A research group that prepares planetary missions needs a wind-propelled rolling rover for trials in open desert. The wind must move it over sand and bare rock, since the group wants to learn how far a vehicle gets without drive motors. On the way it measures wind speed and weather, and a camera looks forward and reads order cards that the operators hold up. It must be able to change its heading while it rolls. In a calm, small swings of the instruments should die away.

Two operators carry it, unload it from a trailer and service it in the field with hand tools. Worn or broken members must be replaceable there, and no lead may be cut to take it apart. It runs on open ground or on a tether, and is staked down between runs. Sand, strong sun and repeated knocks are normal.

Two are built a year, at middling cost for a research vehicle. The maker is a small prototype workshop. There is no budget for moulds or other dedicated tooling, and one or two people assemble by hand.

| Need | Target or limit |
|---|---|
| Size ready to run | at most 2.3 m wide, 1.5 m long, 1.5 m high |
| Mass | at most 9 kg |
| Starts by itself on firm, level ground | in a wind of 8 m/s or less |
| Withstands | wind of 10 m/s; rolling at 2.5 m/s on hard ground |
| Lean of the instruments in 7 m/s of wind | at most 30° |
| Ground clearance of all but the running gear | at least 150 mm |
| Wind speed measured | 1 to 15 m/s |
| Supply | 14.8 V battery; 50 W to drives and electronics together |
| Running time | 2 hours |

**Design reasoning**

**What the wind has to do**

The wind must start the rover, yet must not blow the instruments over. Both depend on weight. I work with 8.05 kg, or 79 N. A landing on rock loads a hub with an estimated 430 N at 2.5 m/s. A wind of 10 m/s pushes each sail with about 20 N.

**A cage that rolls and a bay that hangs**

If the sails were fixed to the rolling part, they would turn upside down and the camera would spin. So two hoops, 700 mm apart, roll on a common axle line, and everything else hangs from that line.

One sail inside the cage, above the bay, could be about 570 by 460 mm, or 0.26 m². One sail outside each hoop gives 2 × 0.436 × 0.745 = 0.65 m², and unequal trim of the two can steer. I take the outside pair. Their frames lean out by 4° and their bars fall by 11°.

**How many sides**

A round hoop would start most easily, but it needs about 4 m of tube rolled true, and a dent would scrap it. Straight tubes between printed nodes can be replaced singly.

A polygon has to tip over its front station. With nine sides that station stands 209 mm ahead of the axle, which is 635 mm up, so tipping takes 79 × 209/635 = 26 N. Six sides would need 41 N. I estimate that nine start at 7.3 m/s; since force grows at most with the square of wind speed, six would need 9.2 m/s or more and miss the target. Twelve would start sooner, but need 24 nodes and pads in place of 18. Nine it is. The axle rises 37 mm at each step.

**Landing on rock**

Each station lands on a closed-cell foam tread, 19 mm thick where it lands, bonded on a ribbed pad. It can give 11 mm before the side skids touch; I expect about 10 mm at 2.5 m/s.

Rim tubes and crossbars are PVC tube, 16 by 1 mm, and the spokes are aluminium tube, 16 by 0.5 mm; all are sawn and drilled. A spoke is free over 413 mm. In the PVC it would buckle at about 230 N if its ends were pinned and 920 N if they were fixed. Deep sockets put it between, at about 430 N, which would leave no reserve. The aluminium weighs the same and buckles at about 2,900 N even with pinned ends, though it dents more easily and springs less, so whether the treads keep the skids off the rock must be tested.

**Hubs that keep their bearings**

Printed plastic creeps under a bearing's press fit, so each hub has a turned aluminium barrel between two printed dishes. Two sealed 6804 bearings press into seats of 31.975 mm. The 0.025 mm of grip lasts for about 68 K of warming, since aluminium outgrows steel by 0.37 µm per K at this diameter. The seat's and the bearing's tolerances could use it up, so each seat must be turned to its measured bearing. A turned spacer sets the inner rings. The barrel is 1 mm shorter than its room, so the hub's bolts clamp the spoke sockets and not the bearings.

The stub axle is aluminium tube, 20 mm outside and 16 inside, and does not turn. The sail frame's flapping may put 23 N·m on it: 23,000/437 mm³ = 53 MPa at the eased outer end, against a fatigue limit near 90 MPa. The cross holes lie at its sides, where this bending is least.

**Keeping the bay upright**

What hangs weighs about 4.5 kg, with its centre of mass 104 mm under the axle. It rights itself with at most 4.5 × 9.81 × 0.104 = 4.6 N·m. The lower rail is the keel: steel, 550 by 36 by 6.35 mm, 0.98 kg, 288 mm down. It gives 2.8 N·m of that. Aluminium would give only about 1 N·m. A second kilogram of steel would take the rover past 9 kg.

Sail torque passes through fitted M4 bolts in holes reamed to 4.03 mm. With unequal trim one side may take nearly all of the 4.6 N·m; over two bolts 28 mm apart that is at most 164 N each. They hold a one-piece aluminium hanger, 40 by 3.04 mm, which runs down to the keel. It has no window under the bracket, where it bends most. The centre uprights, stays and sensor shelf carry less and are laser-cut acrylic.

**Stilling small swings**

A gimbal motor turns a 160 mm wheel on the axle's line. The controller holds the motor to 1 A of its 1.3 A, to keep the supply near 50 W. The 0.09 N·m that this leaves, against 4.6 N·m of righting torque, equals a lean of 1.1°. It can damp small swings in a calm; wind and gusts are left to the keel. Two aluminium rings near the rim give it inertia.

**Trimming the sails**

Turning a whole sail frame would need a large bearing at its root. I turn only the foot and tie the head to the top bar, so the sheet twists. If the wind's push moves a quarter of the 436 mm chord off the axis, the foot's half of 20 N gives 10 × 0.109 = 1.1 N·m. The servo stalls at 2 N·m and holds 0.67 N·m steadily, so it stands gusts of 10 m/s but not hours of them. When the wind on the sails stays above 7.8 m/s, where the foot asks for 0.67 N·m, the controller must ease them toward full trim, which costs push and some steering; how far is to be tested, since the push moves off the axis as the foot turns edge-on. Its output runs in two ball bearings, and a 200 mm batten spreads the turn along the foot. The range is 90° each way.

The sail is 0.3 mm polypropylene, laser-cut and bent warm. Root uprights are aluminium 16 by 1 mm; the bars and outer upper uprights have 0.5 mm walls; the outer lower uprights are PVC. The tubes are bonded into their fittings, so they do not work loose on their bolts.

**Making two a year**

Moulds are out. Fittings are printed in ASA, which stands sun. Tees, corners and bar sockets are printed lying and solid, so that bending runs along the layers; their bores get a bridged roof for that. Most flat pieces are laser-cut, and only axles, barrels, spacers and collars are turned.

Bearings, servos, motor, anemometer, camera module, battery, connectors and a clear snap-lid box are bought. The controller, encoder and lamps have boards of their own.

**Leads without a slip ring**

Bay and sail frames share the standing axle, so the servo leads run through its bore, under both cross bolts, and loop back behind the tee to a plug. The 8 mm plugs pass the bore before the bolts go in. Leads leave the box through seven glands and part at plugs outside it. Only the two servos share a kind of socket on the controller.

**Putting it together and taking it apart**

The bay is built first, with the wheel between its centre uprights, then the keel. The box is filled on the bench and screwed to its shelf. Stub axles follow, then inner collars, hoops and outer collars. Bolts join the crossbars at midspan. The sail frames are pinned on last, and the sails tied and clamped. For service, the lid lifts 6 mm and slides back 100 mm, and a sail frame and then a hoop come off with no lead cut.

**Check against the brief**

- Size: met. It stands 2,073 wide, 1,325 long and 1,307 mm high; the height reaches 1,325 while rolling.
- Mass: to be tested on the scales. The parts add up to about 8 kg, which the specification states and I use throughout. That is under 9 kg.
- Start: to be tested; estimated at 7.3 m/s.
- Wind of 10 m/s: not shown. A steady one overloads the trim servos, 1.1 N·m against 0.67, until the easing of the sails is worked out and tested.
- Rolling at 2.5 m/s on hard ground: missed. The spokes buckle only at over six times the estimated landing load. But at that speed on rock I estimate 114 to 170 MPa in the hangers, above a fatigue limit near 90, so their life is finite. Hangers, axle brackets, tees, corners and bar sockets are inspected for cracks after such runs. The hangers must be thickened to stay under that limit; by how much has to be worked out, since a stiffer strip draws more of the bending, and the printed axle brackets that pass it on must be checked too.
- Lean: to be tested; estimated at 25° in 7 m/s, and 39° in 10 m/s.
- Ground clearance: met. The sail frames clear the ground by about 255 mm, and the servo leads' spare loops by about 200 mm. The leads are made to length for that: a loop 190 mm deeper would hang to about 13 mm.
- Wind speed: the anemometer covers 0.5 to 32 m/s. Its reading inside the cage is to be tested; the inertial sensor gives the lean for correction.
- Supply: missed on a full pack. Both servos stalled, the wheel at its motor's peak and the electronics would take 27.6 + 19.2 + 3 = 50 W, and about 53 W if the converters lose a tenth. With the wheel held to 1 A, or 14.8 W, the worst moment takes (27.6 + 3)/0.9 + 14.8 = 49 W, but 51 W at a fresh pack's 16.8 V, and the converters' loss is a guess. The controller must hold the wheel lower while both servos stall; how far follows from the measured loss.
- Running time: to be tested. Both servos at their steady torque take about 9 W, the electronics 3 W and the wheel's winding 3.4 W. With converter losses that is about 17 W, and 39 Wh last 2.3 hours.
- Steering and damping of swings: to be tested.
- Weather and order cards: to be tested, with the box warmed by the sun and the camera looking past moving crossbars.
- Carrying: to be tested, at about 4 kg for each operator.
- Sand, sun and knocks: to be tested. Polypropylene turns brittle in strong sun: the sails need a UV-stabilised grade and the clear box a white cover, neither specified yet.
- Field service: met for cage and sail frames, with a kit of bonded units that goes out with each rover: a hub with its spoke sockets, an inner and an outer upright and a top and a bottom bar with their fittings, a crossbar half with its coupler, and two pads with their treads. Two each of the nodes, side skids, hangers and axle brackets go with it, since these can't be cut from tube. Sails, stub axles, acrylic strips and the bay's other printed brackets must still be added. The other tubes are cut from standard stock.
- Cost: not costed.

There is no brake. Full trim spills part of the wind, but the bare cage still catches some, hence the tether or open ground. Running on a tether is missed: the tether needs an eye on the standing axle outside each hoop, whose strength has to be worked out for the jerk of a stop. Until then the rover runs on open ground only. Staking down isn't shown either: pegs, straps and their holding points have to be worked out. The model that follows has no eyes, holding points, white cover or thicker hangers; all must be in it before release.

design.py (build123d, millimetres) builds the pieces and their assembly, and ends with product, the parts list, where each made piece names the folder of its shop programs. Its other words: bodies: what moves as one, the first standing still; joins: how the copies of a body hold; joints: a tree, each at 0 in the pose drawn; rolls: how it runs on the floor; cables: drawn only; order: each copy with the way it comes from, and how far; show: about six seconds of the product at work; along: threaded on before the wire is fixed; wobbles: wheels off centre; slings: cloth or cord fast to two bodies; yearly: how many are made in a year; spec: the ratings, loads, sizes and flows of such a product; drives: what moves each axis. Part 1 of 3:

FILE: design.py
"""Wind-propelled rolling rover: a nine-sided cage that rolls round a hanging sensor bay and two trimmed sails."""

import math
from collections import defaultdict

from build123d import *


def sin(degrees):
    return math.sin(math.radians(degrees))


def cos(degrees):
    return math.cos(math.radians(degrees))


# Tubes and their sockets
TUBE_D, TUBE_WALL, ROOT_WALL, STIFF_WALL = 16, 1, 1, 0.5  # walls of the PVC tube and of the two aluminium ones
SOCKET_BORE, SOCKET_D, SOCKET_FLATS = 16.3, 21, 20
TUBE_HOLE = 25  # from a tube's end to its cross bolt
DRAIN_D = 13  # lets sand out of the sockets
LEAD_IN, SEAM = 0.5, 0.6
M3_HOLE, FLAT_HEAD = 3.4, 6
FITTED_HOLE = 4.03  # reamed to the shank of an M4 bolt, wherever the sails' torque passes
PILOT = {2.2: 1.7, 2.9: 2.3}  # for thread-forming screws

# Cage: it is lifted by its hubs. Foam treads spring its steps: on hard ground a hoop lands with 310 N at 1.9 m/s, and with 430 N at 2.5 m/s, where a spoke of PVC would bow
STATIONS = 9
STEP = 360 / STATIONS
HOOP_X, RIM_R = 350, 645
RIM_L = 419
RIM_GAP = RIM_R * sin(STEP / 2) - RIM_L / 2  # from the rim's corner to a tube's end
RIM_BOLT = RIM_GAP + TUBE_HOLE
CROSS_DROP, CROSS_SEAT = 14, 17  # a crossbar's end lies under and inboard of the rim's corner
SPOKE_ROOT, SPOKE_SEAT = 33, 24  # from the axle; under the rim's corner
SPOKE_L = RIM_R - SPOKE_SEAT - SPOKE_ROOT
NODE_ARM, NODE_BOSS, NODE_SOCKET, NODE_RIB = 48, 52, 60, 1.8
SKID_BAR, SKID_Z = 14, -2.5  # the skid lies so low that a tread gives 11 before it touches the ground
PAD_W, PAD_R, PAD_CROWN, PAD_TAIL, PAD_WALL = 25, 62, 27, 68, 2
GROOVE_AT, GROOVE_W, GROOVE_DEEP, GROOVE_R = 13, 12, 6, 2
PAD_RIBS, PAD_BOSS, HEAD_WAY = (15, 24, 47, 56, 67), 7, 6.6  # ribs along the rim tube, the bolt's boss, its way in through the tread
SKID_L, SKID_W, SKID_T, SKID_WALL = 94, 10, 6, 1.8
COUPLER_L, COUPLER_LIP, EAR_AT, EAR_R, EAR_T = 35, 2, 16, 4.5, 6
CROSS_L = HOOP_X - CROSS_SEAT - COUPLER_LIP
BLACK_STATIONS = (1, 3, 5, 8)  # counted from the top toward the front
AXLE_Z = (RIM_R + PAD_CROWN - PAD_R) * cos(STEP / 2) + PAD_R  # it stands on two stations

# Hubs
HUB_D, HUB_W, HUB_SKIN, HUB_BOLT_R = 116, 44, 2, 47
HUB_DECK = (HUB_W - SOCKET_FLATS) / 2
BEARING_D, BEARING_W, BARREL_BORE = 32, 7, 30  # sealed ball bearing 6804 and its outer ring's shoulder
BARREL_D, BARREL_L, BARREL_PLAY, LIP_BORE = 36, 39, 0.3, 33  # 1 short of the second dish's lip, so the bolts clamp the spoke sockets and never the bearings
HUB_SEAT, AXLE_SEAT = 31.975, 19.985  # the turning outer rings stay tight to 85 C (N7), the standing inner ones slide on (g6)
SPACER_L, SPACER_BORE = 24, 20.2  # the barrel's shoulders and the inner spacer are both turned to this length, within 0.02
SEAT_DEEP = (BARREL_L - SPACER_L) / 2
BARREL_X = HOOP_X + HUB_W / 2 - HUB_SKIN - BARREL_L / 2
SPOKE_SOCKET_FROM, SPOKE_SOCKET_TO, SPOKE_SOCKET_BOLT = 30, 172, 160
WAIST_D, WAIST_FROM, WAIST_TO = 18.7, 72, 152  # the spoke runs on through its socket and takes the bending
AXLE_D, AXLE_BORE, AXLE_FROM, AXLE_TO = 20, 16, 285, 456
AXLE_END_D, AXLE_STEP = 19.8, 388  # eased beyond the outer collar, so the bearings slide on
AXLE_PIN = 299  # the bay's cross bolt
AXLE_LEAD, ROOT_LOOP, ROOT_PLUG_X = -4.5, 15, 402  # the servo's lead passes under both cross bolts and loops back behind the tee to its plug, so the axle's wall stays whole where the sail frame bends it
COLLAR_D, COLLAR_W, NOSE_D, NOSE_L, COLLAR_BORE = 30, 8, 23, 5, 20.05

# Sail frames: root uprights and bars are aluminium, because the frames flap in time with the cage's steps at top speed
TEE_X, LEAN, DROOP = 435, 4, 11
FRAME_UP, FRAME_DOWN, BAR_SPAN = 528, 260, 565
SQUARE_OFF = DROOP - LEAN  # by which the frame's corners miss a right angle
CORNER_SEAT, CORNER_L, CORNER_FACE, CORNER_BACK = 6, 50, 13, 11  # the upright runs on into the corner's solid head
CORNER_T, EAR_ROOT, EAR_ROOT_W, EAR_ROOT_SLOPE = 10, 2, 12, 55  # the ears of corner and bar socket, which the flapping pries at, and their haunches
SLEEVE_D, SLEEVE_L, SLEEVE_SEAT, SLEEVE_BULGE, SLEEVE_BOLT, TEE_BOSS = 24, 108, 15, 42, 17, 26
WEB_T, WEB_OUT = 5, 7  # the rib in a corner's throat
UPPER_L, LOWER_L = FRAME_UP - SLEEVE_SEAT - CORNER_SEAT, FRAME_DOWN - SLEEVE_SEAT - CORNER_SEAT
BAR_SEAT = 2
BAR_L = BAR_SPAN / 2 - BAR_SEAT - CORNER_FACE - COUPLER_LIP
BAR_SLEEVE_L, BAR_SLEEVE_BOLT = 40, 12
CLIP_AT, CLIP_W, CLIP_EYE, CLIP_BORE, CLIP_WALL = (-150, -117, 117, 150), 12, 11.6, 15.7, 1.6
ROOT_TIES, ROOT_LEAD = (-100, -180), 135  # ties down the root upright, and the angle round it at which they hold the servo's lead clear of the spokes

# Trim units, measured up from the bottom bar's axis
BLOCK_L, BLOCK_TOP = 70, 12
BLOCK_BOLT = BAR_SEAT + TUBE_HOLE
DECK_L, DECK_T = 114, 3
SERVO_Z, HOUSING_W, HOUSING_L, HOUSING_WALL = 55, 42, 59, 1.8
SERVO_L, SERVO_W, SERVO_UP, SERVO_DOWN, SERVO_MID = 40.4, 20, 10, 26.7, 10.1  # standard servo
SERVO_EARS, SERVO_EAR_T, SPLINE_D, SPLINE_TOP = 54.5, 2.5, 5.9, 15.4
RELIEF_W, RELIEF_L, LEAD_Z, LEAD_SLOT = 6, 1.3, 4 - SERVO_DOWN, 4  # where the servo's lead leaves its case
SERVO_HOLES = [(x, SERVO_MID + y) for x in (-5, 5) for y in (-24.75, 24.75)]
HORN_T, HORN_R, SPLINE_TAP = 3, 7, 7
CLAMP_Z = SERVO_Z + SPLINE_TOP + HORN_T
CLAMP_D, CLAMP_T, JAW_L, JAW_H, JAW_T, JAW_WEB, JAW_BOLT = 60, 3, 50, 20, 8, 2, 19
BATTEN_L, BATTEN_W, BATTEN_T, BATTEN_BOLT = 200, 12, 2.28, 90  # behind the sail's foot; short enough to leave the sheet slack at full trim
BATTEN_HOLES = (-BATTEN_BOLT, -JAW_BOLT, JAW_BOLT, BATTEN_BOLT)

# Sails: one blank, which the wind rolls differently on each side
SAIL_W, SAIL_L, SAIL_SKEW, SAIL_T, SAIL_CORNER = 436, 745, 45, 0.3, 6
SAIL_Z = 81
TIE_AT, TIE_EDGE, TIE_HOLE, TIE_DROP = (-205, -150, -95, -40, 40, 95, 150, 205), 7, 6, 21
TRIM = {"Left": -46, "Right": 24}
TRIM_RANGE = 90  # each way from the frame's plane
ROLLS = {  # height, slant, angle and radius of each roll; the wind's belly is set warm
    "Left": [(44, -2, 32, 55), (258, -29, -63, 56), (544, 25, 43, 55)],
    "Right": [(62, 7, -29, 104), (316, -23, 70, 149), (576, -6, -53, 168)],
}

# Sensor bay, measured from the middle of the axle's line
STRIP_T, STRIP_W, SLOT_PLAY, BRACKET_W = 3, 50, 0.2, 20
OUTER_X, CENTRE_X, SHELF_Z, RAIL_Z, CENTRE_TOP = 287, 25, -175, -288, 114
SHELF_LOW = SHELF_Z - STRIP_T / 2
CHEEK = 5.5  # from a strip's middle to the head of its screw
RAIL_W, RAIL_T = 36, 6.35  # the lower rail is steel: it is the keel that holds the sails up against the wind
RAIL_TOP = RAIL_Z + RAIL_T / 2
PLATE_T = 3.04  # aluminium sheet of the hangers, which brace the bay along the axle, and of the box's shelf
HANGER_W, HANGER_WINDOW, HANGER_BOLTS, HANGER_GRIP = 40, 20, (-26, -54), 8
HANGER_WINDOWS = [(RAIL_Z + 20, 32), (RAIL_Z + 60, 32), (SHELF_Z + 20, 40)]  # start and length; it is solid under the bracket, where the flapping of the sail frames bends it
HANGER_FACE = OUTER_X + PLATE_T / 2
KNEE_H, KNEE_NOSE, KNEE_BACK, KNEE_SEAT, KNEE_SCREW, KNEE_NOSE_SCREW, KNEE_CHEEK = 15, 28, 11, 12, 9.5, 20, 4
CLEAT_W, CLEAT_T, CLEAT_L, CLEAT_BOLT, CLEAT_Y, CLEAT_TIE = 36, 4, 26, 17, 11, 10
LOW_CLEAT_Z = RAIL_TOP + CLEAT_T + STRIP_T / 2  # the lower cleats stand on the rail
SHELF_FROM, SHELF_TO = CENTRE_X + STRIP_T + CLEAT_T, OUTER_X - KNEE_SEAT
STAY_FOOT, STAY_ANGLE, STAY_L, STAY_W, STAY_GRIP = (250, 8), 32, 222, 18, 16
STAY_TIES = (-165, -50)
RIDGE_LOW, RIDGE_TOP, RIDGE_SCREWS = 84, 143, (92, 106)
RIDGE_POCKET = [(31, 111), (42, 111), (42, 93), (59, 106), (48, 117), (48, 128), (31, 128)]
PLATE_SCREWS, PLATE_EDGE, PLATE_HOLE = [(35, 134), (54, 121)], 6, 3.1
WINDOW, WINDOW_TOP, TIE_LOW, TIE_HIGH = STRIP_W - 20, -88, -106, 48
TIE_WIND = -114  # the anemometer's lead turns over above this tie, and stays under the cups
LEG_W = (STRIP_W - WINDOW) / 2
BRACKET_FROM, BRACKET_TO, BRACKET_BOSS = 280, 314, 29

# Reaction wheel
WHEEL_D, WHEEL_W, DRUM_D, FLANGE_T, WHEEL_BOLT_R = 160, 28, 150, 2.2, 69
RING_D, RING_BORE, RING_T = 156, 146, 4.76
MOTOR_D, MOTOR_H, MOTOR_BASE_R, MOTOR_BELL_R, MOTOR_LEAD = 46, 25, 12.5, 10, (12, 12)
ANGLE_L, ANGLE_W, ANGLE_HOLE, ANGLE_POST, ANGLE_SOCKET = 46, 24, 18, 6, 1.2
BROACH_HOLE, BROACH_L = 4.2, 1.5  # for a broaching standoff M3
BOARD_T = 1.6

# Anemometer, a bought unit, measured up from its shelf
WIND_X, WIND_TURN = -153, 190
CAN_D, CAN_H, CAN_SEAM, CAN_FLANGE, CAN_FLANGE_T, CAN_EXIT, CAN_NIPPLE = 52, 70, 66, 64, 6, 30, 4
NECK_D, NECK_TOP, SPINDLE_D, SPINDLE_L = 20, 104, 4, 12
WIND_POST_R, WIND_TAP = 18, 10  # two M3 holes in its foot
CUP_D, CUP_R, CUP_Z, CAP_D, CAP_LOW, CAP_TOP = 52, 87, 110, 38, 73, 114

# Electronics box, measured from the middle of its floor
BOX_X = 161
BOX_FLOOR, BOX_RIM, BOX_H, BOX_WALL, BOX_R = (193, 120), (224, 150), 152, 1.2, 14
BOX_TILT = math.degrees(math.atan((BOX_RIM[1] - BOX_FLOOR[1]) / 2 / BOX_H))
BOX_LIP, GLAND_H, GLAND_PITCH = 1.5, 112, 27
SWITCH_AT = (-74, -40)
PACK, PACK_R, PACK_X = (42, 105, 34), 3, 18
CRADLE_T, CRADLE_H, CRADLE_X, CRADLE_Y, STRAP_W, STRAP_T = 3.5, 14, 25, 36, 20, 1.5
CRADLE_POSTS = [(PACK_X + x, y) for x in (-CRADLE_X, CRADLE_X) for y in (-CRADLE_Y, CRADLE_Y)]
CRADLE_PEGS = [(PACK_X + end * CRADLE_X, -end * 22) for end in (-1, 1)]  # hold the cradle in the box while that is off its shelf
CHARGE_AT, CHARGE_DEEP, LID_LIFT, LID_SLIDE = (-35, 24), 14, 6, 100  # the charging socket in the rear wall; the lid's way off
VENTS_AT = [(-70, 40), (70, 84)]  # in the rear wall, the lower one by the weather sensor
BOARD, BOARD_POST = (136, 92), 50
BOARD_HOLES = [(x, y) for x in (-63, 63) for y in (-41, 41)]
LEADS = {"lamps": ("PH", 3), "wind": ("PH", 5), "angle": ("PH", 4), "wheel": ("VH", 3), "left servo": ("XH", 3), "camera": ("XH", 4), "right servo": ("XH", 3)}  # from the left; only the servos share a plug
SOCKET_Y, SOCKET_PITCH = 39, 15.5
PACK_SOCKET, SWITCH_SOCKET, PROBE_SOCKET = (-46, -39), (-28, -39), (-60, -27)
AERIAL_AT, AERIAL_L, AERIAL_D, AERIAL_HOLE = (54, 29), 82, 0.8, 1  # a quarter wave at 915 MHz

# Camera and lamps
CAMERA_X, MOUNT_H, MOUNT_W, MOUNT_L, MOUNT_T, MOUNT_BOLTS, MOUNT_PIVOT = -8, 104, 40, 40, 14, (12, 28), (-10, 53)
CAMERA_W, CAMERA_FACE, CAMERA_DEEP, CAMERA_WALL, LENS_Z, LENS_D = 66, 52, 42, 1.8, 18, 14  # depth, with room for the plug
CAMERA_BOARD_Y, CAMERA_SCREWS, COVER_SCREWS = 20, [(-15, -10), (15, -10)], [(-22, 24), (22, 24), (0, -22)]
COVER_T, LUG_W, FORK_GAP, LUG_R, CAMERA_PIVOT = 2.4, 6, 6.2, 6, (CAMERA_DEEP - 4, -42)
RIB_H, RIB_END, RIB_PLAY, RIB_BOSS = 6.6, -8, 0.2, 8  # the lug runs on up the cover's inside as a rib, which the lowest screw clamps to the housing
RIB_SCREW = COVER_SCREWS[-1]
LAMP_X, LAMP_W, LAMP_H, LAMP_DEEP, LAMP_BOARD_Y, LAMP_SCREW, LAMP_BOLT = 143, 50, 24, 16, 8, 14, 9
LAMP_BOARD, LAMP_TAB, LED_PITCH, LAMP_SOCKET = (38, 14), 3, 2.54, 7.2

# Leads
LEAD_D, WIRE_D, PLUG_D, PLUG_L, TIE_W, GROMMET_LIP = 3.5, 2.2, 8, 30, 2.5, 1.5
ROOT_LEAD_R = (TUBE_D + LEAD_D) / 2
PLUG_WAY = PLUG_D + 2  # the motor's lead goes through its upright with the plug on
SERIES = {"PH": (2, 3.9, -2.8, 1.7, 6, 0.5), "XH": (2.5, 4.9, -3.4, 2.35, 7, 0.64), "VH": (3.96, 3.9, -4.8, 3.7, 10.9, 1.14), "XT30": (5, 5.2, -2.6, 2.6, 9, 1.2)}  # sockets: pitch, ends, both sides from the pins, height, pin
PLUG_WALL, PLUG_GRIP = 0.7, 2

X, Y, Z = Vector(1, 0, 0), Vector(0, 1, 0), Vector(0, 0, 1)
UP, DOWN = (Align.CENTER, Align.CENTER, Align.MIN), (Align.CENTER, Align.CENTER, Align.MAX)


def aim(point, way):
    """A place at that point, with its z along that way."""
    way = Vector(way)
    return Location(Plane(point, x_dir=Y if abs(way.X) > 0.5 else X, z_dir=way))


def outline(*points):
    with BuildSketch() as sketch:
        Polygon(*points, align=None)
    return sketch.sketch


def octagon(width, height, corner):
    with BuildSketch() as sketch:
        Rectangle(width, height)
        chamfer(sketch.vertices(), corner)
    return sketch.sketch


def teardrop(d, turn, pointed=False):
    """A bore that prints lying down: its roof points along turn, and is bridged unless it is pointed."""
    r, roof = d / 2, 40
    top = r / cos(roof) if pointed else r + 0.3
    half = (r - top * cos(roof)) / sin(roof)
    peak = [(top, 0)] if pointed else [(top, -half), (top, half)]
    with BuildSketch() as sketch:
        Circle(r)
        Polygon((0, 0), (r * cos(roof), -r * sin(roof)), *peak, (r * cos(roof), r * sin(roof)), align=None, rotation=turn)
    return sketch.sketch


def socket_section():
    """A socket's outside, with two flats for the cross bolt's head and nut."""
    with BuildSketch() as sketch:
        Circle(SOCKET_D / 2)
        Rectangle(SOCKET_FLATS, SOCKET_D + 1, mode=Mode.INTERSECT)
    return sketch.sketch


def bore(d, depth, floor=0):
    """A tool from z = 0 downward: a bore with its lead-in, and a conical floor down to the diameter floor."""
    r, cone = d / 2, [(floor / 2, -depth - (d - floor) / 2), (0, -depth - (d - floor) / 2)] if floor else [(0, -depth)]
    with BuildPart() as tool:
        with BuildSketch(Plane.XZ):
            Polygon((0, 0), (r + LEAD_IN, 0), (r, -LEAD_IN), (r, -depth), *cone, align=None)
        revolve(axis=Axis.Z)
    return tool.part


def lying_socket(depth):
    """A tube's bore that prints lying, with its roof toward x: the tube's bending then runs along the layers."""
    with BuildPart() as tool:
        add(bore(SOCKET_BORE, depth))
        extrude(teardrop(SOCKET_BORE, 0), amount=-depth)
    return tool.part


def turned(*profile):
    """A solid of revolution about z from (radius, height) corners."""
    with BuildPart() as part:
        with BuildSketch(Plane.XZ):
            Polygon(*profile, align=None)
        revolve(axis=Axis.Z)
    return part.part


# ---------------------------------------------------------------- tubes

TUBES = {  # length, and each cross hole: distance, diameter, direction
    "rim_tube": (RIM_L, [(TUBE_HOLE, M3_HOLE, X), (RIM_L - TUBE_HOLE, M3_HOLE, X)]),
    "spoke": (SPOKE_L, [(HUB_BOLT_R - SPOKE_ROOT, M3_HOLE, X), (SPOKE_SOCKET_BOLT - SPOKE_ROOT, M3_HOLE, X), (SPOKE_L - TUBE_HOLE, M3_HOLE, Y)]),
    "crossbar_half": (CROSS_L, [(CROSS_L - TUBE_HOLE, M3_HOLE, X)]),  # no hole at midspan, where it bends most
    "upper_upright": (UPPER_L, [(TUBE_HOLE, M3_HOLE, Y), (UPPER_L - TUBE_HOLE, M3_HOLE, Y)]),
    "lower_upright": (LOWER_L, [(TUBE_HOLE, M3_HOLE, Y), (LOWER_L - TUBE_HOLE, M3_HOLE, Y)]),
    "bottom_bar_half": (BAR_L, [(TUBE_HOLE, M3_HOLE, X)]),
    "top_bar_half": (BAR_L, [(BAR_SLEEVE_BOLT - BAR_SEAT, M3_HOLE, X)]),
}


def tube(length, holes, wall=TUBE_WALL):
    with BuildPart() as part:
        with BuildSketch():
            Circle(TUBE_D / 2)
            Circle(TUBE_D / 2 - wall, mode=Mode.SUBTRACT)
        extrude(amount=length)
        for at, d, way in holes:
            with Locations(aim((0, 0, at), way)):
                Hole(d / 2, TUBE_D)
    return part.part


def make_rim_tube():
    return tube(*TUBES["rim_tube"])


def make_spoke():
    return tube(*TUBES["spoke"], STIFF_WALL)


def make_crossbar_half():
    return tube(*TUBES["crossbar_half"])


def make_upper_upright():
    return tube(*TUBES["upper_upright"], STIFF_WALL)


def make_lower_upright():
    return tube(*TUBES["lower_upright"])


def make_upper_root_upright():
    return tube(*TUBES["upper_upright"], ROOT_WALL)  # the two root uprights carry the whole frame into the tee


def make_lower_root_upright():
    return tube(*TUBES["lower_upright"], ROOT_WALL)


def make_bottom_bar_half():
    return tube(*TUBES["bottom_bar_half"], STIFF_WALL)


def make_top_bar_half():
    return tube(*TUBES["top_bar_half"], STIFF_WALL)


# ---------------------------------------------------------------- cage
# At a station the origin is the rim's corner, x points outboard and z away from the axle.

RIM = Plane((0, 0, 0), x_dir=X, z_dir=(0, cos(STEP / 2), -sin(STEP / 2)))  # z along a rim tube, y toward the axle
RIM_OUT = -RIM.y_dir


def make_node():
    flat, roof = SOCKET_FLATS / 2, 12
    with BuildPart() as node:
        with BuildSketch(RIM):  # saddle under a rim tube
            Polygon((flat, 0), (flat, 4.5), (4.5, flat), (-5, flat), (-roof, 3), (-roof, 0), align=None)
        extrude(amount=NODE_ARM)
        mirror(about=Plane.XZ)
        with BuildSketch(Plane.XY.offset(-NODE_SOCKET)):  # spoke socket
            add(octagon(SOCKET_FLATS, SOCKET_FLATS, 6))
        extrude(amount=NODE_SOCKET - CROSS_DROP)
        with BuildSketch(Plane.YZ.offset(flat)):  # crossbar socket
            with Locations((0, -CROSS_DROP)):
                add(socket_section(), rotation=90)
        extrude(amount=-flat - NODE_BOSS)
        split(bisect_by=Plane.XY.offset(SKID_Z), keep=Keep.BOTTOM)  # seat for the skid
        with BuildSketch(Plane.XY.offset(-CROSS_DROP - 4)):  # gussets along the rim
            Polygon((-2, 36), (-roof, 40), (2 - NODE_BOSS, 9), (2 - NODE_BOSS, -9), (-roof, -40), (-2, -36), align=None)
        extrude(amount=NODE_RIB)
        with BuildSketch(Plane.XZ):  # gusset along the spoke
            Polygon((-9, -50), (-flat, -50), (-38, -23), (-9, -23), align=None)
        extrude(amount=NODE_RIB / 2, both=True)
        with BuildPart(mode=Mode.SUBTRACT):
            with BuildSketch(RIM.offset(RIM_GAP)):
                add(teardrop(SOCKET_BORE, 180, pointed=True))
            extrude(amount=NODE_ARM)
            with Locations(aim(RIM.z_dir * RIM_BOLT, RIM_OUT)):
                Cylinder(M3_HOLE / 2, 2 * SOCKET_FLATS)
            mirror(about=Plane.XZ)
        with BuildSketch(Plane.XY.offset(-NODE_SOCKET)):
            add(teardrop(SOCKET_BORE, 180))
        extrude(amount=NODE_SOCKET - SPOKE_SEAT, mode=Mode.SUBTRACT)
        with Locations(aim((0, 0, -NODE_SOCKET), -Z)):
            add(bore(SOCKET_BORE - 0.2, 1), mode=Mode.SUBTRACT)
        with Locations(aim((-NODE_BOSS, 0, -CROSS_DROP), -X)):
            add(bore(SOCKET_BORE, NODE_BOSS - CROSS_SEAT), mode=Mode.SUBTRACT)
            Hole(DRAIN_D / 2)
        with Locations(aim((0, 0, -SPOKE_SEAT - TUBE_HOLE), Y), (-CROSS_SEAT - TUBE_HOLE, 0, -CROSS_DROP)):
            Hole(M3_HOLE / 2, SOCKET_D)
    return node.part


PAD_BOLTS = [Rot(0, 0, turn) * aim(RIM.z_dir * RIM_BOLT + RIM_OUT * SOCKET_FLATS / 2, RIM_OUT) for turn in (0, 180)]  # under their heads


def rim_gable(height):
    """Seen along the axle: all that lies under two planes at that height above the rim tubes' axes, and under that height at the corner."""
    eaves = RIM.z_dir * PAD_TAIL + RIM_OUT * height
    gable = outline((0, height / cos(STEP / 2)), (-eaves.Y, eaves.Z), (-eaves.Y, -PAD_R), (eaves.Y, -PAD_R), (eaves.Y, eaves.Z))
    return split(gable, bisect_by=Plane.XZ.offset(-height), keep=Keep.TOP, mode=Mode.PRIVATE)


def make_ground_pad():
    """A ribbed deck over both rim tubes, which backs the whole tread."""
    flat, gap, hang = SOCKET_FLATS / 2, SKID_BAR / 2 + 0.15, (Align.CENTER, Align.MAX)
    with BuildPart() as pad:
        with BuildSketch(Plane.YZ):  # the middle stops the tubes and holds the skid down
            add(rim_gable(flat))
            add(rim_gable(0), mode=Mode.SUBTRACT)
            Rectangle(2 * (gap + PAD_WALL), PAD_R, mode=Mode.INTERSECT)
            with Locations((0, SKID_Z + SKID_T)):
                Rectangle(2 * gap, PAD_R, align=hang, mode=Mode.SUBTRACT)
        extrude(amount=PAD_W / 2, both=True)
        with BuildSketch(RIM):  # deck
            with Locations((0, -SOCKET_BORE / 2)):
                Rectangle(PAD_W, flat - SOCKET_BORE / 2, align=hang)
        extrude(amount=PAD_TAIL)
        for at, thick in (*[(rib, PAD_WALL) for rib in PAD_RIBS], (RIM_BOLT, PAD_BOSS)):
            with BuildSketch(RIM.offset(at)):
                Rectangle(PAD_W, flat, align=hang)
                add(teardrop(SOCKET_BORE - 0.2, 180, pointed=True), mode=Mode.SUBTRACT)
            extrude(amount=thick / 2, both=True)
        split(bisect_by=Plane.XY.offset((PAD_WALL - PAD_TAIL) * sin(STEP / 2)))  # blunts the last rib's tips
        mirror(about=Plane.XZ)
        with Locations(*PAD_BOLTS):
            Hole(M3_HOLE / 2, flat)
    return pad.part


def tread_outline():
    with BuildSketch() as tread:
        with Locations((0, PAD_CROWN - PAD_R)):
            Circle(PAD_R)
        split(bisect_by=Plane.XZ.offset(PAD_R - PAD_CROWN), keep=Keep.BOTTOM)
        add(rim_gable(SOCKET_FLATS / 2), mode=Mode.SUBTRACT)
        with Locations((-GROOVE_AT, PAD_CROWN), (GROOVE_AT, PAD_CROWN)):
            RectangleRounded(GROOVE_W, 2 * GROOVE_DEEP + 2, GROOVE_R, mode=Mode.SUBTRACT)
    return tread.sketch


def make_pad_tread():
    """Closed-cell EVA of 120 kg/m3, 0.2 MPa at a quarter squeezed, bonded on the pad's deck: 19 thick where it lands, and stones sink into it."""
    with BuildPart() as tread:
        extrude(Plane.YZ * tread_outline(), amount=PAD_W / 2, both=True)
        with Locations(*PAD_BOLTS):
            Cylinder(HEAD_WAY / 2, PAD_CROWN, align=UP, mode=Mode.SUBTRACT)
    return tread.part


def make_side_skid():
    rail = PAD_W / 2 + 0.15 + SKID_W / 2
    with BuildPart() as skid:
        with BuildSketch():
            with Locations((-rail, 0), (rail, 0)):
                SlotOverall(SKID_L, SKID_W, rotation=90)
        extrude(amount=SKID_T)
        fillet(skid.edges().group_by(Axis.Z)[-1], 3)
        Box(2 * rail, SKID_BAR, SKID_T, align=UP)  # held between the node and the pad
        with BuildSketch():  # both rails are hollow underneath
            with Locations((-rail, 0), (rail, 0)):
                SlotOverall(SKID_L - 2 * SKID_WALL, SKID_W - 2 * SKID_WALL, rotation=90)
        extrude(amount=SKID_T - SKID_WALL, mode=Mode.SUBTRACT)
        Box(PAD_W - 4 * SKID_WALL, SKID_BAR - 3 * SKID_WALL, SKID_T, align=UP, mode=Mode.SUBTRACT)
    return skid.part


def flange_outline():
    """Round a socket, with an ear for a bolt on each side."""
    with BuildSketch() as flange:
        Circle(SOCKET_D / 2 + 0.5)
        tangent = math.degrees(math.asin((SOCKET_D / 2 + 0.5 - EAR_R) / EAR_AT))
        big, small = (SOCKET_D / 2 + 0.5) * Vector(cos(tangent), sin(tangent)), EAR_R * Vector(cos(tangent), sin(tangent))
        for turn in (0, 180):
            Polygon((-big.X, big.Y), (big.X, big.Y), (small.X, EAR_AT + small.Y), (-small.X, EAR_AT + small.Y), align=None, rotation=turn)
        with Locations((0, -EAR_AT), (0, EAR_AT)):
            Circle(EAR_R)
            Circle(M3_HOLE / 2, mode=Mode.SUBTRACT)
    return flange.sketch


def make_coupler_half():
    """Bonded on its tube, with its flats on the jig; the ears' bolts are what comes apart for travel."""
    with BuildPart() as half:
        extrude(flange_outline(), amount=EAR_T)
        extrude(socket_section(), amount=COUPLER_L)
        with Locations((0, 0, COUPLER_L)):
            add(bore(SOCKET_BORE, COUPLER_L - COUPLER_LIP), mode=Mode.SUBTRACT)
            Hole(DRAIN_D / 2)
    return half.part


def make_spoke_socket():
    length = SPOKE_SOCKET_TO - SPOKE_SOCKET_FROM
    with BuildPart() as socket:
        extrude(socket_section(), amount=length)
        with Locations((0, 0, -SPOKE_SOCKET_FROM)):
            add(turned((WAIST_D / 2, WAIST_FROM + 6), (SOCKET_D / 2 + 1, WAIST_FROM - 6), (SOCKET_D / 2 + 1, WAIST_TO + 2), (WAIST_D / 2, WAIST_TO - 2)), mode=Mode.SUBTRACT)
        extrude(octagon(SOCKET_FLATS, SOCKET_D, 5), amount=HUB_D / 2 - SPOKE_SOCKET_FROM + 2)  # clamped between the hub's two dishes
        with Locations((0, 0, length)):
            add(bore(SOCKET_BORE, SPOKE_SOCKET_TO - SPOKE_ROOT), mode=Mode.SUBTRACT)
            Hole(DRAIN_D / 2)
        with Locations(*[aim((0, 0, at - SPOKE_SOCKET_FROM), X) for at in (HUB_BOLT_R, SPOKE_SOCKET_BOLT)]):
            Hole(M3_HOLE / 2)
    return socket.part


def make_hub():
    """A ribbed dish with a seat for each spoke socket; two of them face each other on a barrel."""
    neck = (BARREL_D + BARREL_PLAY) / 2
    with BuildPart() as dish:
        with BuildSketch():
            Circle(HUB_D / 2)
            Circle(LIP_BORE / 2, mode=Mode.SUBTRACT)
            with PolarLocations(HUB_BOLT_R - 3, STATIONS, STEP / 2):
                Circle(10, mode=Mode.SUBTRACT)  # sand falls through
        extrude(amount=HUB_SKIN)
        with BuildSketch():  # rim, with a notch for each socket
            Circle(HUB_D / 2)
            Circle(HUB_D / 2 - HUB_SKIN, mode=Mode.SUBTRACT)
        extrude(amount=HUB_DECK + 4)
        with PolarLocations(HUB_D / 2, STATIONS):
            with Locations((0, 0, HUB_DECK)):
                Box(HUB_DECK, SOCKET_D + 0.2, HUB_DECK, align=UP, mode=Mode.SUBTRACT)
        with BuildSketch():  # ribs and bolt bosses
            with PolarLocations(neck + HUB_SKIN / 2, STATIONS):
                Rectangle(HUB_D / 2 - neck - HUB_SKIN, HUB_SKIN, align=(Align.MIN, Align.CENTER))
            with PolarLocations(HUB_BOLT_R, STATIONS):
                Circle(4)
            Circle(neck + HUB_SKIN)
            Circle(LIP_BORE / 2, mode=Mode.SUBTRACT)
        extrude(amount=HUB_DECK)
        with Locations((0, 0, HUB_DECK)):  # the barrel's seat; its lip lets a worn bearing out
            add(bore(2 * neck, HUB_DECK - HUB_SKIN), mode=Mode.SUBTRACT)
        with PolarLocations(HUB_BOLT_R, STATIONS):
            Hole(M3_HOLE / 2)
    return dish.part


def make_hub_barrel():
    """Aluminium seats for two bearings 6804, each pressed home against its shoulder."""
    r, end = BARREL_D / 2, BARREL_L / 2
    with BuildPart() as barrel:
        add(turned((0, -end), (r - LEAD_IN, -end), (r, LEAD_IN - end), (r, end - LEAD_IN), (r - LEAD_IN, end), (0, end)))
        Hole(BARREL_BORE / 2)
        with Locations(aim(Z * end, Z), aim(Z * -end, -Z)):
            add(bore(HUB_SEAT, SEAT_DEEP), mode=Mode.SUBTRACT)
    return barrel.part


def ring(outside, inside, length):
    with BuildPart() as part:
        Cylinder(outside / 2, length, align=UP)
        Hole(inside / 2)
    return part.part


def make_inner_spacer():
    return ring(NOSE_D, SPACER_BORE, SPACER_L)


def make_collar():
    r, top = COLLAR_BORE / 2, NOSE_L + COLLAR_W
    with BuildPart() as collar:
        add(turned((r, 0), (NOSE_D / 2, 0), (NOSE_D / 2, NOSE_L), (COLLAR_D / 2, NOSE_L), (COLLAR_D / 2, top - LEAD_IN), (COLLAR_D / 2 - LEAD_IN, top), (r + LEAD_IN, top), (r, top - LEAD_IN)))
        with Locations(aim((COLLAR_D / 2, 0, NOSE_L + COLLAR_W / 2), X)):
            Hole(2, COLLAR_D / 2)  # M4 set screw
    return collar.part


def make_stub_axle():
    r, end, step, length = AXLE_SEAT / 2, AXLE_END_D / 2, AXLE_STEP - AXLE_FROM, AXLE_TO - AXLE_FROM
    with BuildPart() as axle:
        add(turned((AXLE_BORE / 2, 0), (r - LEAD_IN, 0), (r, LEAD_IN), (r, step - LEAD_IN), (end, step), (end, length - LEAD_IN), (end - LEAD_IN, length), (AXLE_BORE / 2, length)))
        with Locations(aim((0, 0, AXLE_PIN - AXLE_FROM), Y), aim((0, 0, TEE_X - AXLE_FROM), Y)):
            Hole(FITTED_HOLE / 2)
    return axle.part


# ---------------------------------------------------------------- sail frames


def corner_flange():
    """The ears by which a corner and a bar socket are bolted together, each with a haunch behind it; their face lies at z = 0."""
    with BuildPart() as flange:
        extrude(flange_outline(), amount=CORNER_T)
        with BuildSketch(Plane.YZ):
            with Locations((0, CORNER_T)):
                Trapezoid(SOCKET_FLATS + 2 * EAR_ROOT, 2 * EAR_ROOT, EAR_ROOT_SLOPE, align=(Align.CENTER, Align.MIN))
        extrude(amount=EAR_ROOT_W / 2, both=True)
    return flange.part


def corner(angle):
    """Socket for an upright along z, with a flange for a bar that leaves at that angle to it."""
    bar = Plane((0, 0, 0), x_dir=Y, z_dir=(sin(angle), 0, cos(angle)))
    with BuildPart() as part:
        with BuildSketch(Plane.XY.offset(-CORNER_BACK)):
            add(socket_section(), rotation=90)
        extrude(amount=CORNER_BACK + CORNER_L)
        with Locations(Plane(bar.z_dir * CORNER_FACE, x_dir=bar.y_dir, z_dir=-bar.z_dir)):
            add(corner_flange())
        with BuildSketch(bar.offset(CORNER_FACE)):
            with Locations((0, -2)):
                Rectangle(SOCKET_FLATS - 2, SOCKET_D + 5)
        extrude(amount=-CORNER_FACE)
        with BuildSketch(Plane.XZ):  # rib from the flange's edge to the socket's mouth
            edge, tip = (bar.from_local_coords((0, SOCKET_D / 2 + 1 + out, CORNER_FACE + out)) for out in (0, WEB_OUT))
            Polygon((0, edge.Z - WEB_OUT), (edge.X - 1, edge.Z - 1), (edge.X, edge.Z), (tip.X, tip.Z), (SOCKET_D / 2 - 1, CORNER_L - 2), (0, CORNER_L - 2), align=None)
        extrude(amount=WEB_T / 2, both=True)
        split(bisect_by=Plane.XY.offset(-CORNER_BACK))
        split(bisect_by=Plane((1, 0, -CORNER_BACK), x_dir=Y, z_dir=(sin(55), 0, cos(55))))  # sloping back
        with Locations((0, 0, CORNER_L)):
            add(lying_socket(CORNER_L - CORNER_SEAT), mode=Mode.SUBTRACT)
        with Locations(aim((0, 0, CORNER_SEAT + TUBE_HOLE), Y), *[Location(bar) * Pos(at, 0) for at in (-EAR_AT, EAR_AT)]):
            Hole(M3_HOLE / 2)
    return part.part


def make_acute_corner():
    return corner(90 - SQUARE_OFF)


def make_obtuse_corner():
    return corner(90 + SQUARE_OFF)


def make_bar_socket():
    """Bonded on a bar's end, and bolted to a corner."""
    with BuildPart() as socket:
        add(corner_flange())
        extrude(socket_section(), amount=COUPLER_L)
        with Locations((0, 0, COUPLER_L)):
            add(lying_socket(COUPLER_L - COUPLER_LIP), mode=Mode.SUBTRACT)
        extrude(teardrop(DRAIN_D, 0), amount=COUPLER_LIP, mode=Mode.SUBTRACT)
    return socket.part


def sleeve_socket(way):
    """What is cut from a sleeve's end: the upright's socket, and its cross bolt's hole between two spot faces."""
    with BuildPart() as tool:
        with Locations(aim(way * SLEEVE_L / 2, way)):
            add(bore(SOCKET_BORE, SLEEVE_L / 2 - SLEEVE_SEAT, DRAIN_D))
        with Locations(*[aim(way * (SLEEVE_SEAT + TUBE_HOLE) + side * (SOCKET_FLATS / 2), side) for side in (Y, -Y)]):
            Cylinder(M3_HOLE / 2, SOCKET_FLATS / 2, align=DOWN)
            Cylinder(5, SLEEVE_D, align=UP)
    return tool.part


def make_upright_sleeve():
    """A flanged socket; two are bolted back to back in each outer upright."""
    r, end, bulge = SLEEVE_D / 2, SLEEVE_L / 2, SLEEVE_BULGE / 2
    with BuildPart() as sleeve:
        add(turned((0, 0), (bulge - SEAM, 0), (bulge, SEAM), (bulge, 4), (r, 11), (r, end), (0, end)))
        add(sleeve_socket(Z), mode=Mode.SUBTRACT)
        Hole(DRAIN_D / 2)
        with Locations((-SLEEVE_BOLT, 0, EAR_T), (SLEEVE_BOLT, 0, EAR_T)):
            Hole(M3_HOLE / 2)
            Cylinder(4.8, end, align=UP, mode=Mode.SUBTRACT)
    return sleeve.part


def make_root_tee():
    axle = Plane((0, 0, 0), x_dir=Y, z_dir=(cos(LEAN), 0, sin(LEAN)))
    r, end, bulge = SLEEVE_D / 2, SLEEVE_L / 2, SLEEVE_BULGE / 2
    with BuildPart() as tee:
        add(turned((0, -end), (r, -end), (r, -14), (bulge, -4), (bulge, -SEAM), (bulge - SEAM, 0), (bulge, SEAM), (bulge, 4), (r, 9), (r, end), (0, end)))
        add([sleeve_socket(way) for way in (Z, -Z)], mode=Mode.SUBTRACT)
        with BuildSketch(Plane.XY.offset(SLEEVE_SEAT), Plane.XY.offset(-end)):  # roofs of the sockets, which print lying
            add(teardrop(SOCKET_BORE, 0))
        extrude(amount=end - SLEEVE_SEAT, mode=Mode.SUBTRACT)
        with BuildSketch(axle):
            add(octagon(TEE_BOSS, TEE_BOSS, 7))
        extrude(amount=SLEEVE_BULGE / 2, both=True)
        with BuildSketch(axle):
            Circle(AXLE_D / 2)
        extrude(amount=SLEEVE_BULGE, both=True, mode=Mode.SUBTRACT)
        with Locations(aim(axle.z_dir * -SLEEVE_BULGE / 2, -axle.z_dir)):
            add(bore(AXLE_END_D, 1), mode=Mode.SUBTRACT)
        Hole(DRAIN_D / 2)
        with Locations(*[aim(side * (SLEEVE_BULGE / 2 - 2), side) for side in (Y, -Y)]):
            Hole(FITTED_HOLE / 2, SLEEVE_BULGE / 2)
            Box(SLEEVE_D, SLEEVE_D, SLEEVE_D, align=UP, mode=Mode.SUBTRACT)  # flats for the bolt's head and nut
    return tee.part


def bar_joiner(section, length, bolt):
    """Joins two half bars along z."""
    with BuildPart() as part:
        extrude(section, amount=length / 2, both=True)
        for way in (Z, -Z):
            with Locations(aim(way * length / 2, way)):
                add(bore(SOCKET_BORE, length / 2 - BAR_SEAT, SOCKET_BORE - 2 * BAR_SEAT), mode=Mode.SUBTRACT)
            with Locations(aim(way * bolt, X)):
                Hole(M3_HOLE / 2)
    return part.part


def make_bar_sleeve():
    return bar_joiner(socket_section(), BAR_SLEEVE_L, BAR_SLEEVE_BOLT)


def make_bar_block():
    with BuildSketch() as section:
        with Locations(((SOCKET_FLATS / 2 - BLOCK_TOP) / 2, 0)):
            Rectangle(SOCKET_FLATS / 2 + BLOCK_TOP, SOCKET_D)
        fillet(section.vertices().group_by(Axis.X)[-1], 6)
    return bar_joiner(section.sketch, BLOCK_L, BLOCK_BOLT)


def make_cable_clip():
    with BuildPart() as clip:
        with BuildSketch() as jaws:
            Circle(CLIP_BORE / 2 + CLIP_WALL)
            with Locations((CLIP_EYE, 0)):
                Circle(2.1 + CLIP_WALL)
                Circle(2.1, mode=Mode.SUBTRACT)
                Rectangle(TUBE_D, 2.4, align=(Align.MIN, Align.CENTER), mode=Mode.SUBTRACT)
            Circle(CLIP_BORE / 2, mode=Mode.SUBTRACT)
            Polygon((0, -7.2), (-3.2, -7.2), (-8, -9.2), (-12, 0), (-8, 9.2), (-3.2, 7.2), (0, 7.2), align=None, mode=Mode.SUBTRACT)  # mouth with its lead-in
            fillet(jaws.vertices().group_by(Axis.X)[0], 0.6)
        extrude(amount=CLIP_W / 2, both=True)
    return clip.part


def deck_outline():
    near, far = SERVO_MID - HOUSING_L / 2 - 2, SERVO_MID + HOUSING_L / 2 + 2
    with BuildSketch() as deck:
        Polygon((-DECK_L / 2, -9), (-HOUSING_W / 2 - 2, near), (HOUSING_W / 2 + 2, near), (DECK_L / 2, -9), (DECK_L / 2, 9), (HOUSING_W / 2 + 2, far), (-HOUSING_W / 2 - 2, far), (-DECK_L / 2, 9), align=None)
        fillet(deck.vertices(), 5)
        with Locations(*SERVO_HOLES, (-BLOCK_BOLT, 0), (BLOCK_BOLT, 0)):
            Circle(M3_HOLE / 2, mode=Mode.SUBTRACT)
        with Locations((0, SERVO_MID)):
            RectangleRounded(28, 30, 5, mode=Mode.SUBTRACT)
    return deck.sketch


def strip(sketch, thickness=STRIP_T):
    with BuildPart() as part:
        extrude(sketch, amount=thickness)
    return part.part


def make_servo_deck():
    return strip(deck_outline(), DECK_T)


def make_servo_housing():
    top, half, neck, wall = SERVO_Z - BLOCK_TOP - DECK_T, HOUSING_W / 2, SERVO_W / 2 + 2.5, HOUSING_WALL
    with BuildPart() as housing:
        with BuildSketch(Plane.XZ.offset(-SERVO_MID)):
            Polygon((-half, 0), (half, 0), (half, top - 11), (neck, top), (-neck, top), (-half, top - 11), align=None)
        extrude(amount=HOUSING_L / 2, both=True)
        with BuildSketch(Plane.XZ.offset(-SERVO_MID)):
            Polygon((wall - half, 0), (half - wall, 0), (half - wall, top - 11.6), (neck - 0.4, top - 2.4), (0.4 - neck, top - 2.4), (wall - half, top - 11.6), align=None)
        extrude(amount=HOUSING_L / 2 - wall, both=True, mode=Mode.SUBTRACT)
        with Locations(*SERVO_HOLES):
            Cylinder(3.6, top, align=UP)
            Hole(PILOT[2.9] / 2)
        with Locations((0, SERVO_MID)):
            Box(SERVO_W + 0.5, SERVO_L + 0.5, top, align=UP, mode=Mode.SUBTRACT)
        with Locations((0, SERVO_MID - SERVO_L / 2)):  # open to the top, so the servo drops in with its lead and strain relief
            Box(LEAD_SLOT, HOUSING_L / 2, top, align=UP, mode=Mode.SUBTRACT)
            Box(RELIEF_W + 0.6, 2 * RELIEF_L + 0.6, top, align=UP, mode=Mode.SUBTRACT)
    return housing.part

def make_foot_clamp():
    top = SAIL_Z - CLAMP_Z + JAW_H
    with BuildPart() as clamp:
        Cylinder(CLAMP_D / 2, CLAMP_T, align=UP)
        with Locations((-JAW_BOLT, SAIL_T / 2), (JAW_BOLT, SAIL_T / 2)):
            Box(JAW_L - 2 * JAW_BOLT, JAW_T, top, align=(Align.CENTER, Align.MIN, Align.MIN))
        with Locations((0, SAIL_T / 2 + JAW_T - JAW_WEB)):
            Box(2 * JAW_BOLT, JAW_WEB, top, align=(Align.CENTER, Align.MIN, Align.MIN))
        Hole(3.3, CLAMP_T)
        with Locations((-HORN_R, 0), (HORN_R, 0)):
            Hole(M3_HOLE / 2, CLAMP_T)
        with Locations(*[aim((x, 0, top - JAW_H / 2), Y) for x in (-JAW_BOLT, JAW_BOLT)]):
            Hole(M3_HOLE / 2)
    return clamp.part


def batten_outline():
    with BuildSketch() as batten:
        SlotOverall(BATTEN_L, BATTEN_W)
        with Locations(*[(x, 0) for x in BATTEN_HOLES]):
            Circle(M3_HOLE / 2, mode=Mode.SUBTRACT)
    return batten.sketch


def make_foot_batten():
    """Clamps the sail to the jaw, and carries the servo's turn out along the foot."""
    return strip(batten_outline(), BATTEN_T)


# ---------------------------------------------------------------- sails
# The blank lies in x and z with its foot on the x axis.


def sail_row(point, along):
    """Where a line across the blank meets its two side edges."""
    skew = SAIL_SKEW / SAIL_L
    return [point + along * ((edge - skew * point.Z - point.X) / (along.X + skew * along.Z)) for edge in (-SAIL_W / 2, SAIL_W / 2)]


def sail_rolls(side, cuts=6):
    """For each roll, rows across it on the blank, each with the place that the wind has moved it to."""
    place, rolls = Location(), []
    for height, slant, angle, radius in ROLLS[side]:
        along = Vector(cos(slant), 0, sin(slant))
        across = Vector(-along.Z, 0, along.X) * radius * math.radians(abs(angle))
        start = Vector(-SAIL_SKEW * height / SAIL_L, 0, height) - across / 2
        axis = start - Y * math.copysign(radius, angle)
        shares = [k / cuts for k in range(cuts + 1)]
        rolls.append([(sail_row(start + across * f, along), place * Location(axis, along, angle * f) * Pos(-axis - across * f)) for f in shares])
        place = rolls[-1][-1][1]
    return rolls


def sail_panel(low, high):
    """The blank between two rows, with its rounded corners and holes."""
    with BuildSketch() as panel:
        Polygon(*[(p.X, p.Z) for p in (*low, *high[::-1])], align=None)
        if corners := [v for v in panel.vertices() if min(v.Y, SAIL_L - v.Y) < 0.01]:
            fillet(corners, SAIL_CORNER)
        with Locations(*[(x, JAW_H / 2) for x in BATTEN_HOLES]):
            Circle(2, mode=Mode.SUBTRACT)
        with Locations(*[(x - SAIL_SKEW, SAIL_L - TIE_EDGE) for x in TIE_AT]):
            Circle(TIE_HOLE / 2, mode=Mode.SUBTRACT)
    return panel.sketch


SAIL_FOOT, SAIL_HEAD = sail_row(Vector(), X), sail_row(Z * SAIL_L, X)


def sail(side):
    low, place, skin = SAIL_FOOT, Location(), Y * SAIL_T / 2
    with BuildPart() as part:
        for roll in sail_rolls(side):
            extrude(place * Location(Plane.XZ.offset(-SAIL_T / 2)) * sail_panel(low, roll[0][0]), amount=SAIL_T)
            loft([moved * Face(Wire.make_polygon([a + skin, b + skin, b - skin, a - skin])) for (a, b), moved in roll])
            low, place = roll[-1]
        extrude(place * Location(Plane.XZ.offset(-SAIL_T / 2)) * sail_panel(low, SAIL_HEAD), amount=SAIL_T)
    return part.part


def make_left_sail():
    return sail("Left")


def make_right_sail():
    return sail("Right")


# ---------------------------------------------------------------- sensor bay
# Brackets are drawn in x and z for the right half; the left half is the same, turned about z.

STAY = Location((STAY_FOOT[0], 0, STAY_FOOT[1])) * Rot(0, STAY_ANGLE, 0)  # the stay runs along -x from here
STAY_TOP = STAY * Pos(-STAY_L, 0, 0)


def side_view(place, *points):
    return [((p := (place * Pos(x, 0, z)).position).X, p.Z) for x, z in points]


def make_axle_bracket():
    half, arm, low = BRACKET_BOSS / 2, 9, HANGER_BOLTS[1] - 7
    tip = side_view(STAY, (-STAY_GRIP, CHEEK), (9, CHEEK), (9, -12), (-STAY_GRIP, -12))
    with BuildPart() as bracket:
        with BuildSketch(Plane.YZ.offset(BRACKET_FROM)):
            add(octagon(BRACKET_BOSS, BRACKET_BOSS, 7))
        extrude(amount=BRACKET_TO - BRACKET_FROM)
        with BuildSketch(Plane.XZ.offset(half)) as side:  # gusset, arm and the stay's seat
            Polygon((HANGER_FACE, low), (HANGER_FACE + HANGER_GRIP, low), (BRACKET_TO, -half), (BRACKET_TO, 0), (HANGER_FACE, 0), align=None)
            Polygon((STAY_FOOT[0], -arm), (AXLE_PIN, -arm), (AXLE_PIN, arm), (STAY_FOOT[0], arm), align=None)
            Polygon(*tip, align=None)
            fillet(side.vertices().sort_by(Axis.X)[:2], 2.5)
        extrude(amount=-half - BRACKET_W / 2)
        with BuildSketch(Plane.XZ.offset(half - 2)):  # pocket that takes the servo's lead into the axle
            Polygon((STAY_FOOT[0] + 10, 2.5 - arm), (BRACKET_FROM, 2.5 - arm), (BRACKET_FROM, arm - 2.5), (STAY_FOOT[0] + 10, arm - 2.5), align=None)
        extrude(amount=-BRACKET_BOSS, mode=Mode.SUBTRACT)
        with BuildSketch(Plane.YZ.offset(AXLE_FROM)):
            add(teardrop(AXLE_D + 0.2, 0, pointed=True))
        extrude(amount=BRACKET_TO - AXLE_FROM, mode=Mode.SUBTRACT)
        with BuildSketch(Plane.YZ.offset(AXLE_FROM)):
            add(teardrop(DRAIN_D, 0))
        extrude(amount=BRACKET_FROM - AXLE_FROM, mode=Mode.SUBTRACT)
        with Locations(aim((BRACKET_TO, 0, 0), X)):
            add(bore(AXLE_D, 1), mode=Mode.SUBTRACT)
        with Locations(aim((AXLE_PIN, 0, 0), Y)):
            Hole(FITTED_HOLE / 2, BRACKET_BOSS)
        with Locations(*[aim((HANGER_FACE + HANGER_GRIP, 0, z), X) for z in HANGER_BOLTS]):  # two bolts take the sail's torque as a couple
            Hole(FITTED_HOLE / 2, HANGER_GRIP)
        with BuildSketch(Plane.YZ.offset(HANGER_FACE + HANGER_GRIP)):  # room for the nuts' socket
            with Locations(*[(0, z) for z in HANGER_BOLTS]):
                add(teardrop(12, 0, pointed=True))
        extrude(amount=BRACKET_BOSS, mode=Mode.SUBTRACT)
        with Locations(STAY):
            Box(STRIP_W, STRIP_W, STRIP_T + SLOT_PLAY, align=(Align.MAX, Align.CENTER, Align.CENTER), mode=Mode.SUBTRACT)
        with Locations(STAY * Pos(-STAY_GRIP / 2, 0, CHEEK)):
            add(slot_screw_hole(), mode=Mode.SUBTRACT)
    return bracket.part


def slot_screw_hole():
    """Clearance through a slot's near cheek, a pilot in the far one."""
    return turned((0, 0), (M3_HOLE / 2, 0), (M3_HOLE / 2, -CHEEK), (PILOT[2.9] / 2, -CHEEK), (PILOT[2.9] / 2, -18), (0, -18))


def make_ridge_bracket():
    face, half = CENTRE_X + STRIP_T, BRACKET_W / 2
    nose = side_view(STAY_TOP, (STAY_GRIP, -12), (STAY_GRIP, CHEEK), (-24, CHEEK))
    with BuildPart() as bracket:
        with BuildSketch(Plane.XZ) as side:
            Polygon((face, RIDGE_LOW), (face + 10, RIDGE_LOW), *nose, (face, RIDGE_TOP), align=None)
            fillet(side.vertices().sort_by(Axis.Y)[-2:], 6)
            fillet(side.vertices().sort_by(Axis.X)[-2:], 2.5)
        extrude(amount=half, both=True)
        with Locations(STAY_TOP):
            Box(STRIP_W, STRIP_W, STRIP_T + SLOT_PLAY, align=(Align.MIN, Align.CENTER, Align.CENTER), mode=Mode.SUBTRACT)
        with Locations(STAY_TOP * Pos(STAY_GRIP / 2, 0, CHEEK)):
            add(slot_screw_hole(), mode=Mode.SUBTRACT)
        with Locations(*[aim((face, 0, z), X) for z in RIDGE_SCREWS]):
            Hole(PILOT[2.9] / 2, 11)
        with BuildSketch(Plane.XZ.offset(half - 2)):  # hollow from behind, between its screws
            Polygon(*RIDGE_POCKET, align=None)
        extrude(amount=-BRACKET_W, mode=Mode.SUBTRACT)
        with Locations(*[aim((x, 0, z), Y) for x, z in PLATE_SCREWS]):
            Hole(PILOT[2.9] / 2)
    return bracket.part


def make_ridge_plate():
    """Closes the apex between the stays, so that their thrust can't bend the uprights onto the wheel."""
    (near, high), (far, low) = PLATE_SCREWS
    with BuildSketch() as plate:  # clear, behind the ridge brackets
        Polygon((-far, low), (far, low), (near, high), (-near, high), align=None)
        offset(amount=PLATE_EDGE)
        with Locations(*[(end * x, z) for x, z in PLATE_SCREWS for end in (-1, 1)]):
            Circle(PLATE_HOLE / 2, mode=Mode.SUBTRACT)
    return strip(plate.sketch)


def knee(thickness):
    """Lies on the hanger's inner face, with a slot for the end of a shelf or rail of that thickness."""
    face, cheek = -PLATE_T / 2, thickness / 2 + KNEE_CHEEK
    with BuildPart() as bracket:
        with BuildSketch(Plane.XZ):
            Polygon((face, -KNEE_H), (face, KNEE_H), (-KNEE_BACK, KNEE_H), (-KNEE_NOSE, 9), (-KNEE_NOSE, -cheek), (-KNEE_SEAT - 3, -cheek), (-KNEE_SEAT, -KNEE_H), align=None)
            with Locations((-KNEE_SEAT, 0)):
                Rectangle(KNEE_NOSE, thickness + SLOT_PLAY, align=(Align.MAX, Align.CENTER), mode=Mode.SUBTRACT)
        extrude(amount=BRACKET_W / 2, both=True)
        with Locations(*[aim((face, 0, z), X) for z in (-KNEE_SCREW, KNEE_SCREW)]):
            Hole(PILOT[2.9] / 2, KNEE_BACK - 1)
    return bracket.part


def make_corner_bracket():
    with BuildPart() as bracket:
        add(knee(STRIP_T))
        with Locations(aim((-KNEE_NOSE_SCREW, 0, -CHEEK), -Z)):
            add(slot_screw_hole(), mode=Mode.SUBTRACT)
    return bracket.part


def make_rail_bracket():
    with BuildPart() as bracket:
        add(knee(RAIL_T))
        with Locations((-KNEE_NOSE_SCREW, 0, RAIL_T / 2 + KNEE_CHEEK)):
            Hole(M3_HOLE / 2)
            Cylinder(3.2, KNEE_H, align=UP, mode=Mode.SUBTRACT)
    return bracket.part


def make_corner_plate():
    """Clamps the hanger to a bracket from outside."""
    with BuildPart() as plate:
        with BuildSketch(Plane.YZ.offset(PLATE_T / 2)):
            RectangleRounded(BRACKET_W, 2 * KNEE_H, 2)
        extrude(amount=KNEE_BACK - PLATE_T / 2)
        with Locations(*[aim((KNEE_BACK, 0, z), X) for z in (-KNEE_SCREW, KNEE_SCREW)]):
            CounterBoreHole(M3_HOLE / 2, 3.2, KNEE_BACK - CHEEK)
    return plate.part


def make_centre_cleat():
    under = -STRIP_T / 2
    with BuildPart() as cleat:
        with BuildSketch(Plane.XZ):
            Polygon((0, under - CLEAT_T), (CLEAT_L, under - CLEAT_T), (CLEAT_L, under), (CLEAT_T, under), (CLEAT_T, CLEAT_TIE + 6), (0, CLEAT_TIE + 6), align=None)
        extrude(amount=CLEAT_W / 2, both=True)
        for y in (-CLEAT_Y, CLEAT_Y):
            with Locations((CLEAT_BOLT, y, 0), aim((0, y, CLEAT_TIE), X)):
                Hole(M3_HOLE / 2)
    return cleat.part


def strip_outline(start, end, holes, windows, width=STRIP_W, corner=4):
    """A strip along x, with screw holes and with windows (from, to, width) that let the wind through."""
    with BuildSketch() as sketch:
        with Locations(((start + end) / 2, 0)):
            RectangleRounded(end - start, width, corner)
        for a, b, across in windows:
            with Locations(((a + b) / 2, 0)):
                RectangleRounded(b - a, across, 8, mode=Mode.SUBTRACT)
        for x, y, d in holes:
            with Locations((x, y)):
                Circle(d / 2, mode=Mode.SUBTRACT)
    return sketch.sketch


def screw_holes(points):
    return [(x, y, M3_HOLE) for x, y in points]


TIE_HOLES = [(level + CLEAT_TIE, y) for level in (SHELF_Z, LOW_CLEAT_Z) for y in (-CLEAT_Y, CLEAT_Y)]
SHELF_HOLES = [(CENTRE_X + STRIP_T + CLEAT_BOLT, -CLEAT_Y), (CENTRE_X + STRIP_T + CLEAT_BOLT, CLEAT_Y), (OUTER_X - KNEE_NOSE_SCREW, 0)]
RAIL_HOLES = [(end * x, y) for end in (1, -1) for x, y in (*SHELF_HOLES, (LAMP_X - LAMP_BOLT, 0), (LAMP_X + LAMP_BOLT, 0))]
MOTOR_HOLES = [(MOTOR_BASE_R * cos(a), MOTOR_BASE_R * sin(a)) for a in range(0, 360, 90)]


def hanger_outline():
    """One strip from the axle's bracket to the keel, so that no joint lies in the way of the sail's torque."""
    holes = screw_holes([(level + z, 0) for level in (SHELF_Z, RAIL_Z) for z in (-KNEE_SCREW, KNEE_SCREW)])
    windows = [(start, start + length, HANGER_WINDOW) for start, length in HANGER_WINDOWS]
    return strip_outline(RAIL_Z - KNEE_H, -BRACKET_BOSS / 2, holes, windows, HANGER_W)


def centre_upright_outline(holes, windows):
    windows = [(LOW_CLEAT_Z + 24, SHELF_Z - 14, WINDOW), (SHELF_Z + 24, WINDOW_TOP, WINDOW), *windows]
    return strip_outline(RAIL_TOP + 1, CENTRE_TOP, screw_holes(TIE_HOLES + [(z, 0) for z in RIDGE_SCREWS]) + holes, windows)


def motor_upright_outline():
    return centre_upright_outline(screw_holes(MOTOR_HOLES) + [(0, 0, 9), (*MOTOR_LEAD, PLUG_WAY)], [])  # solid where the wheel hangs on it


def sensor_upright_outline():
    return centre_upright_outline(screw_holes([(-ANGLE_HOLE, 0), (ANGLE_HOLE, 0)]) + [(0, 0, 18)], [(WINDOW_TOP + 10, -30, WINDOW), (30, RIDGE_LOW - 6, WINDOW)])


def stay_outline():
    return strip_outline(-STAY_L, 0, screw_holes([(STAY_GRIP / 2 - STAY_L, 0), (-STAY_GRIP / 2, 0)]), [], STAY_W)


def lower_rail_outline():
    return strip_outline(-SHELF_TO, SHELF_TO, [], [], RAIL_W)


def sensor_shelf_outline():
    holes = screw_holes(SHELF_HOLES + [(-WIND_X, -WIND_POST_R), (-WIND_X, WIND_POST_R)])
    return strip_outline(SHELF_FROM, SHELF_TO, holes, [(SHELF_FROM + 26, -WIND_X - 32, 44), (-WIND_X + 32, SHELF_TO - 22, 44)], CAN_FLANGE + 2)


def box_shelf_outline():
    holes = screw_holes(SHELF_HOLES + [(BOX_X + x, y) for x, y in CRADLE_POSTS])
    holes += [(BOX_X + x, y, 5.8) for x, y in BOARD_HOLES]  # the heads of the standoffs' screws drop in and locate the box
    return strip_outline(SHELF_FROM, SHELF_TO, holes, [(SHELF_FROM + 26, BOX_X - 22, 62), (BOX_X - 12, SHELF_TO - 22, 62)], BOARD[1] + 2, corner=28)
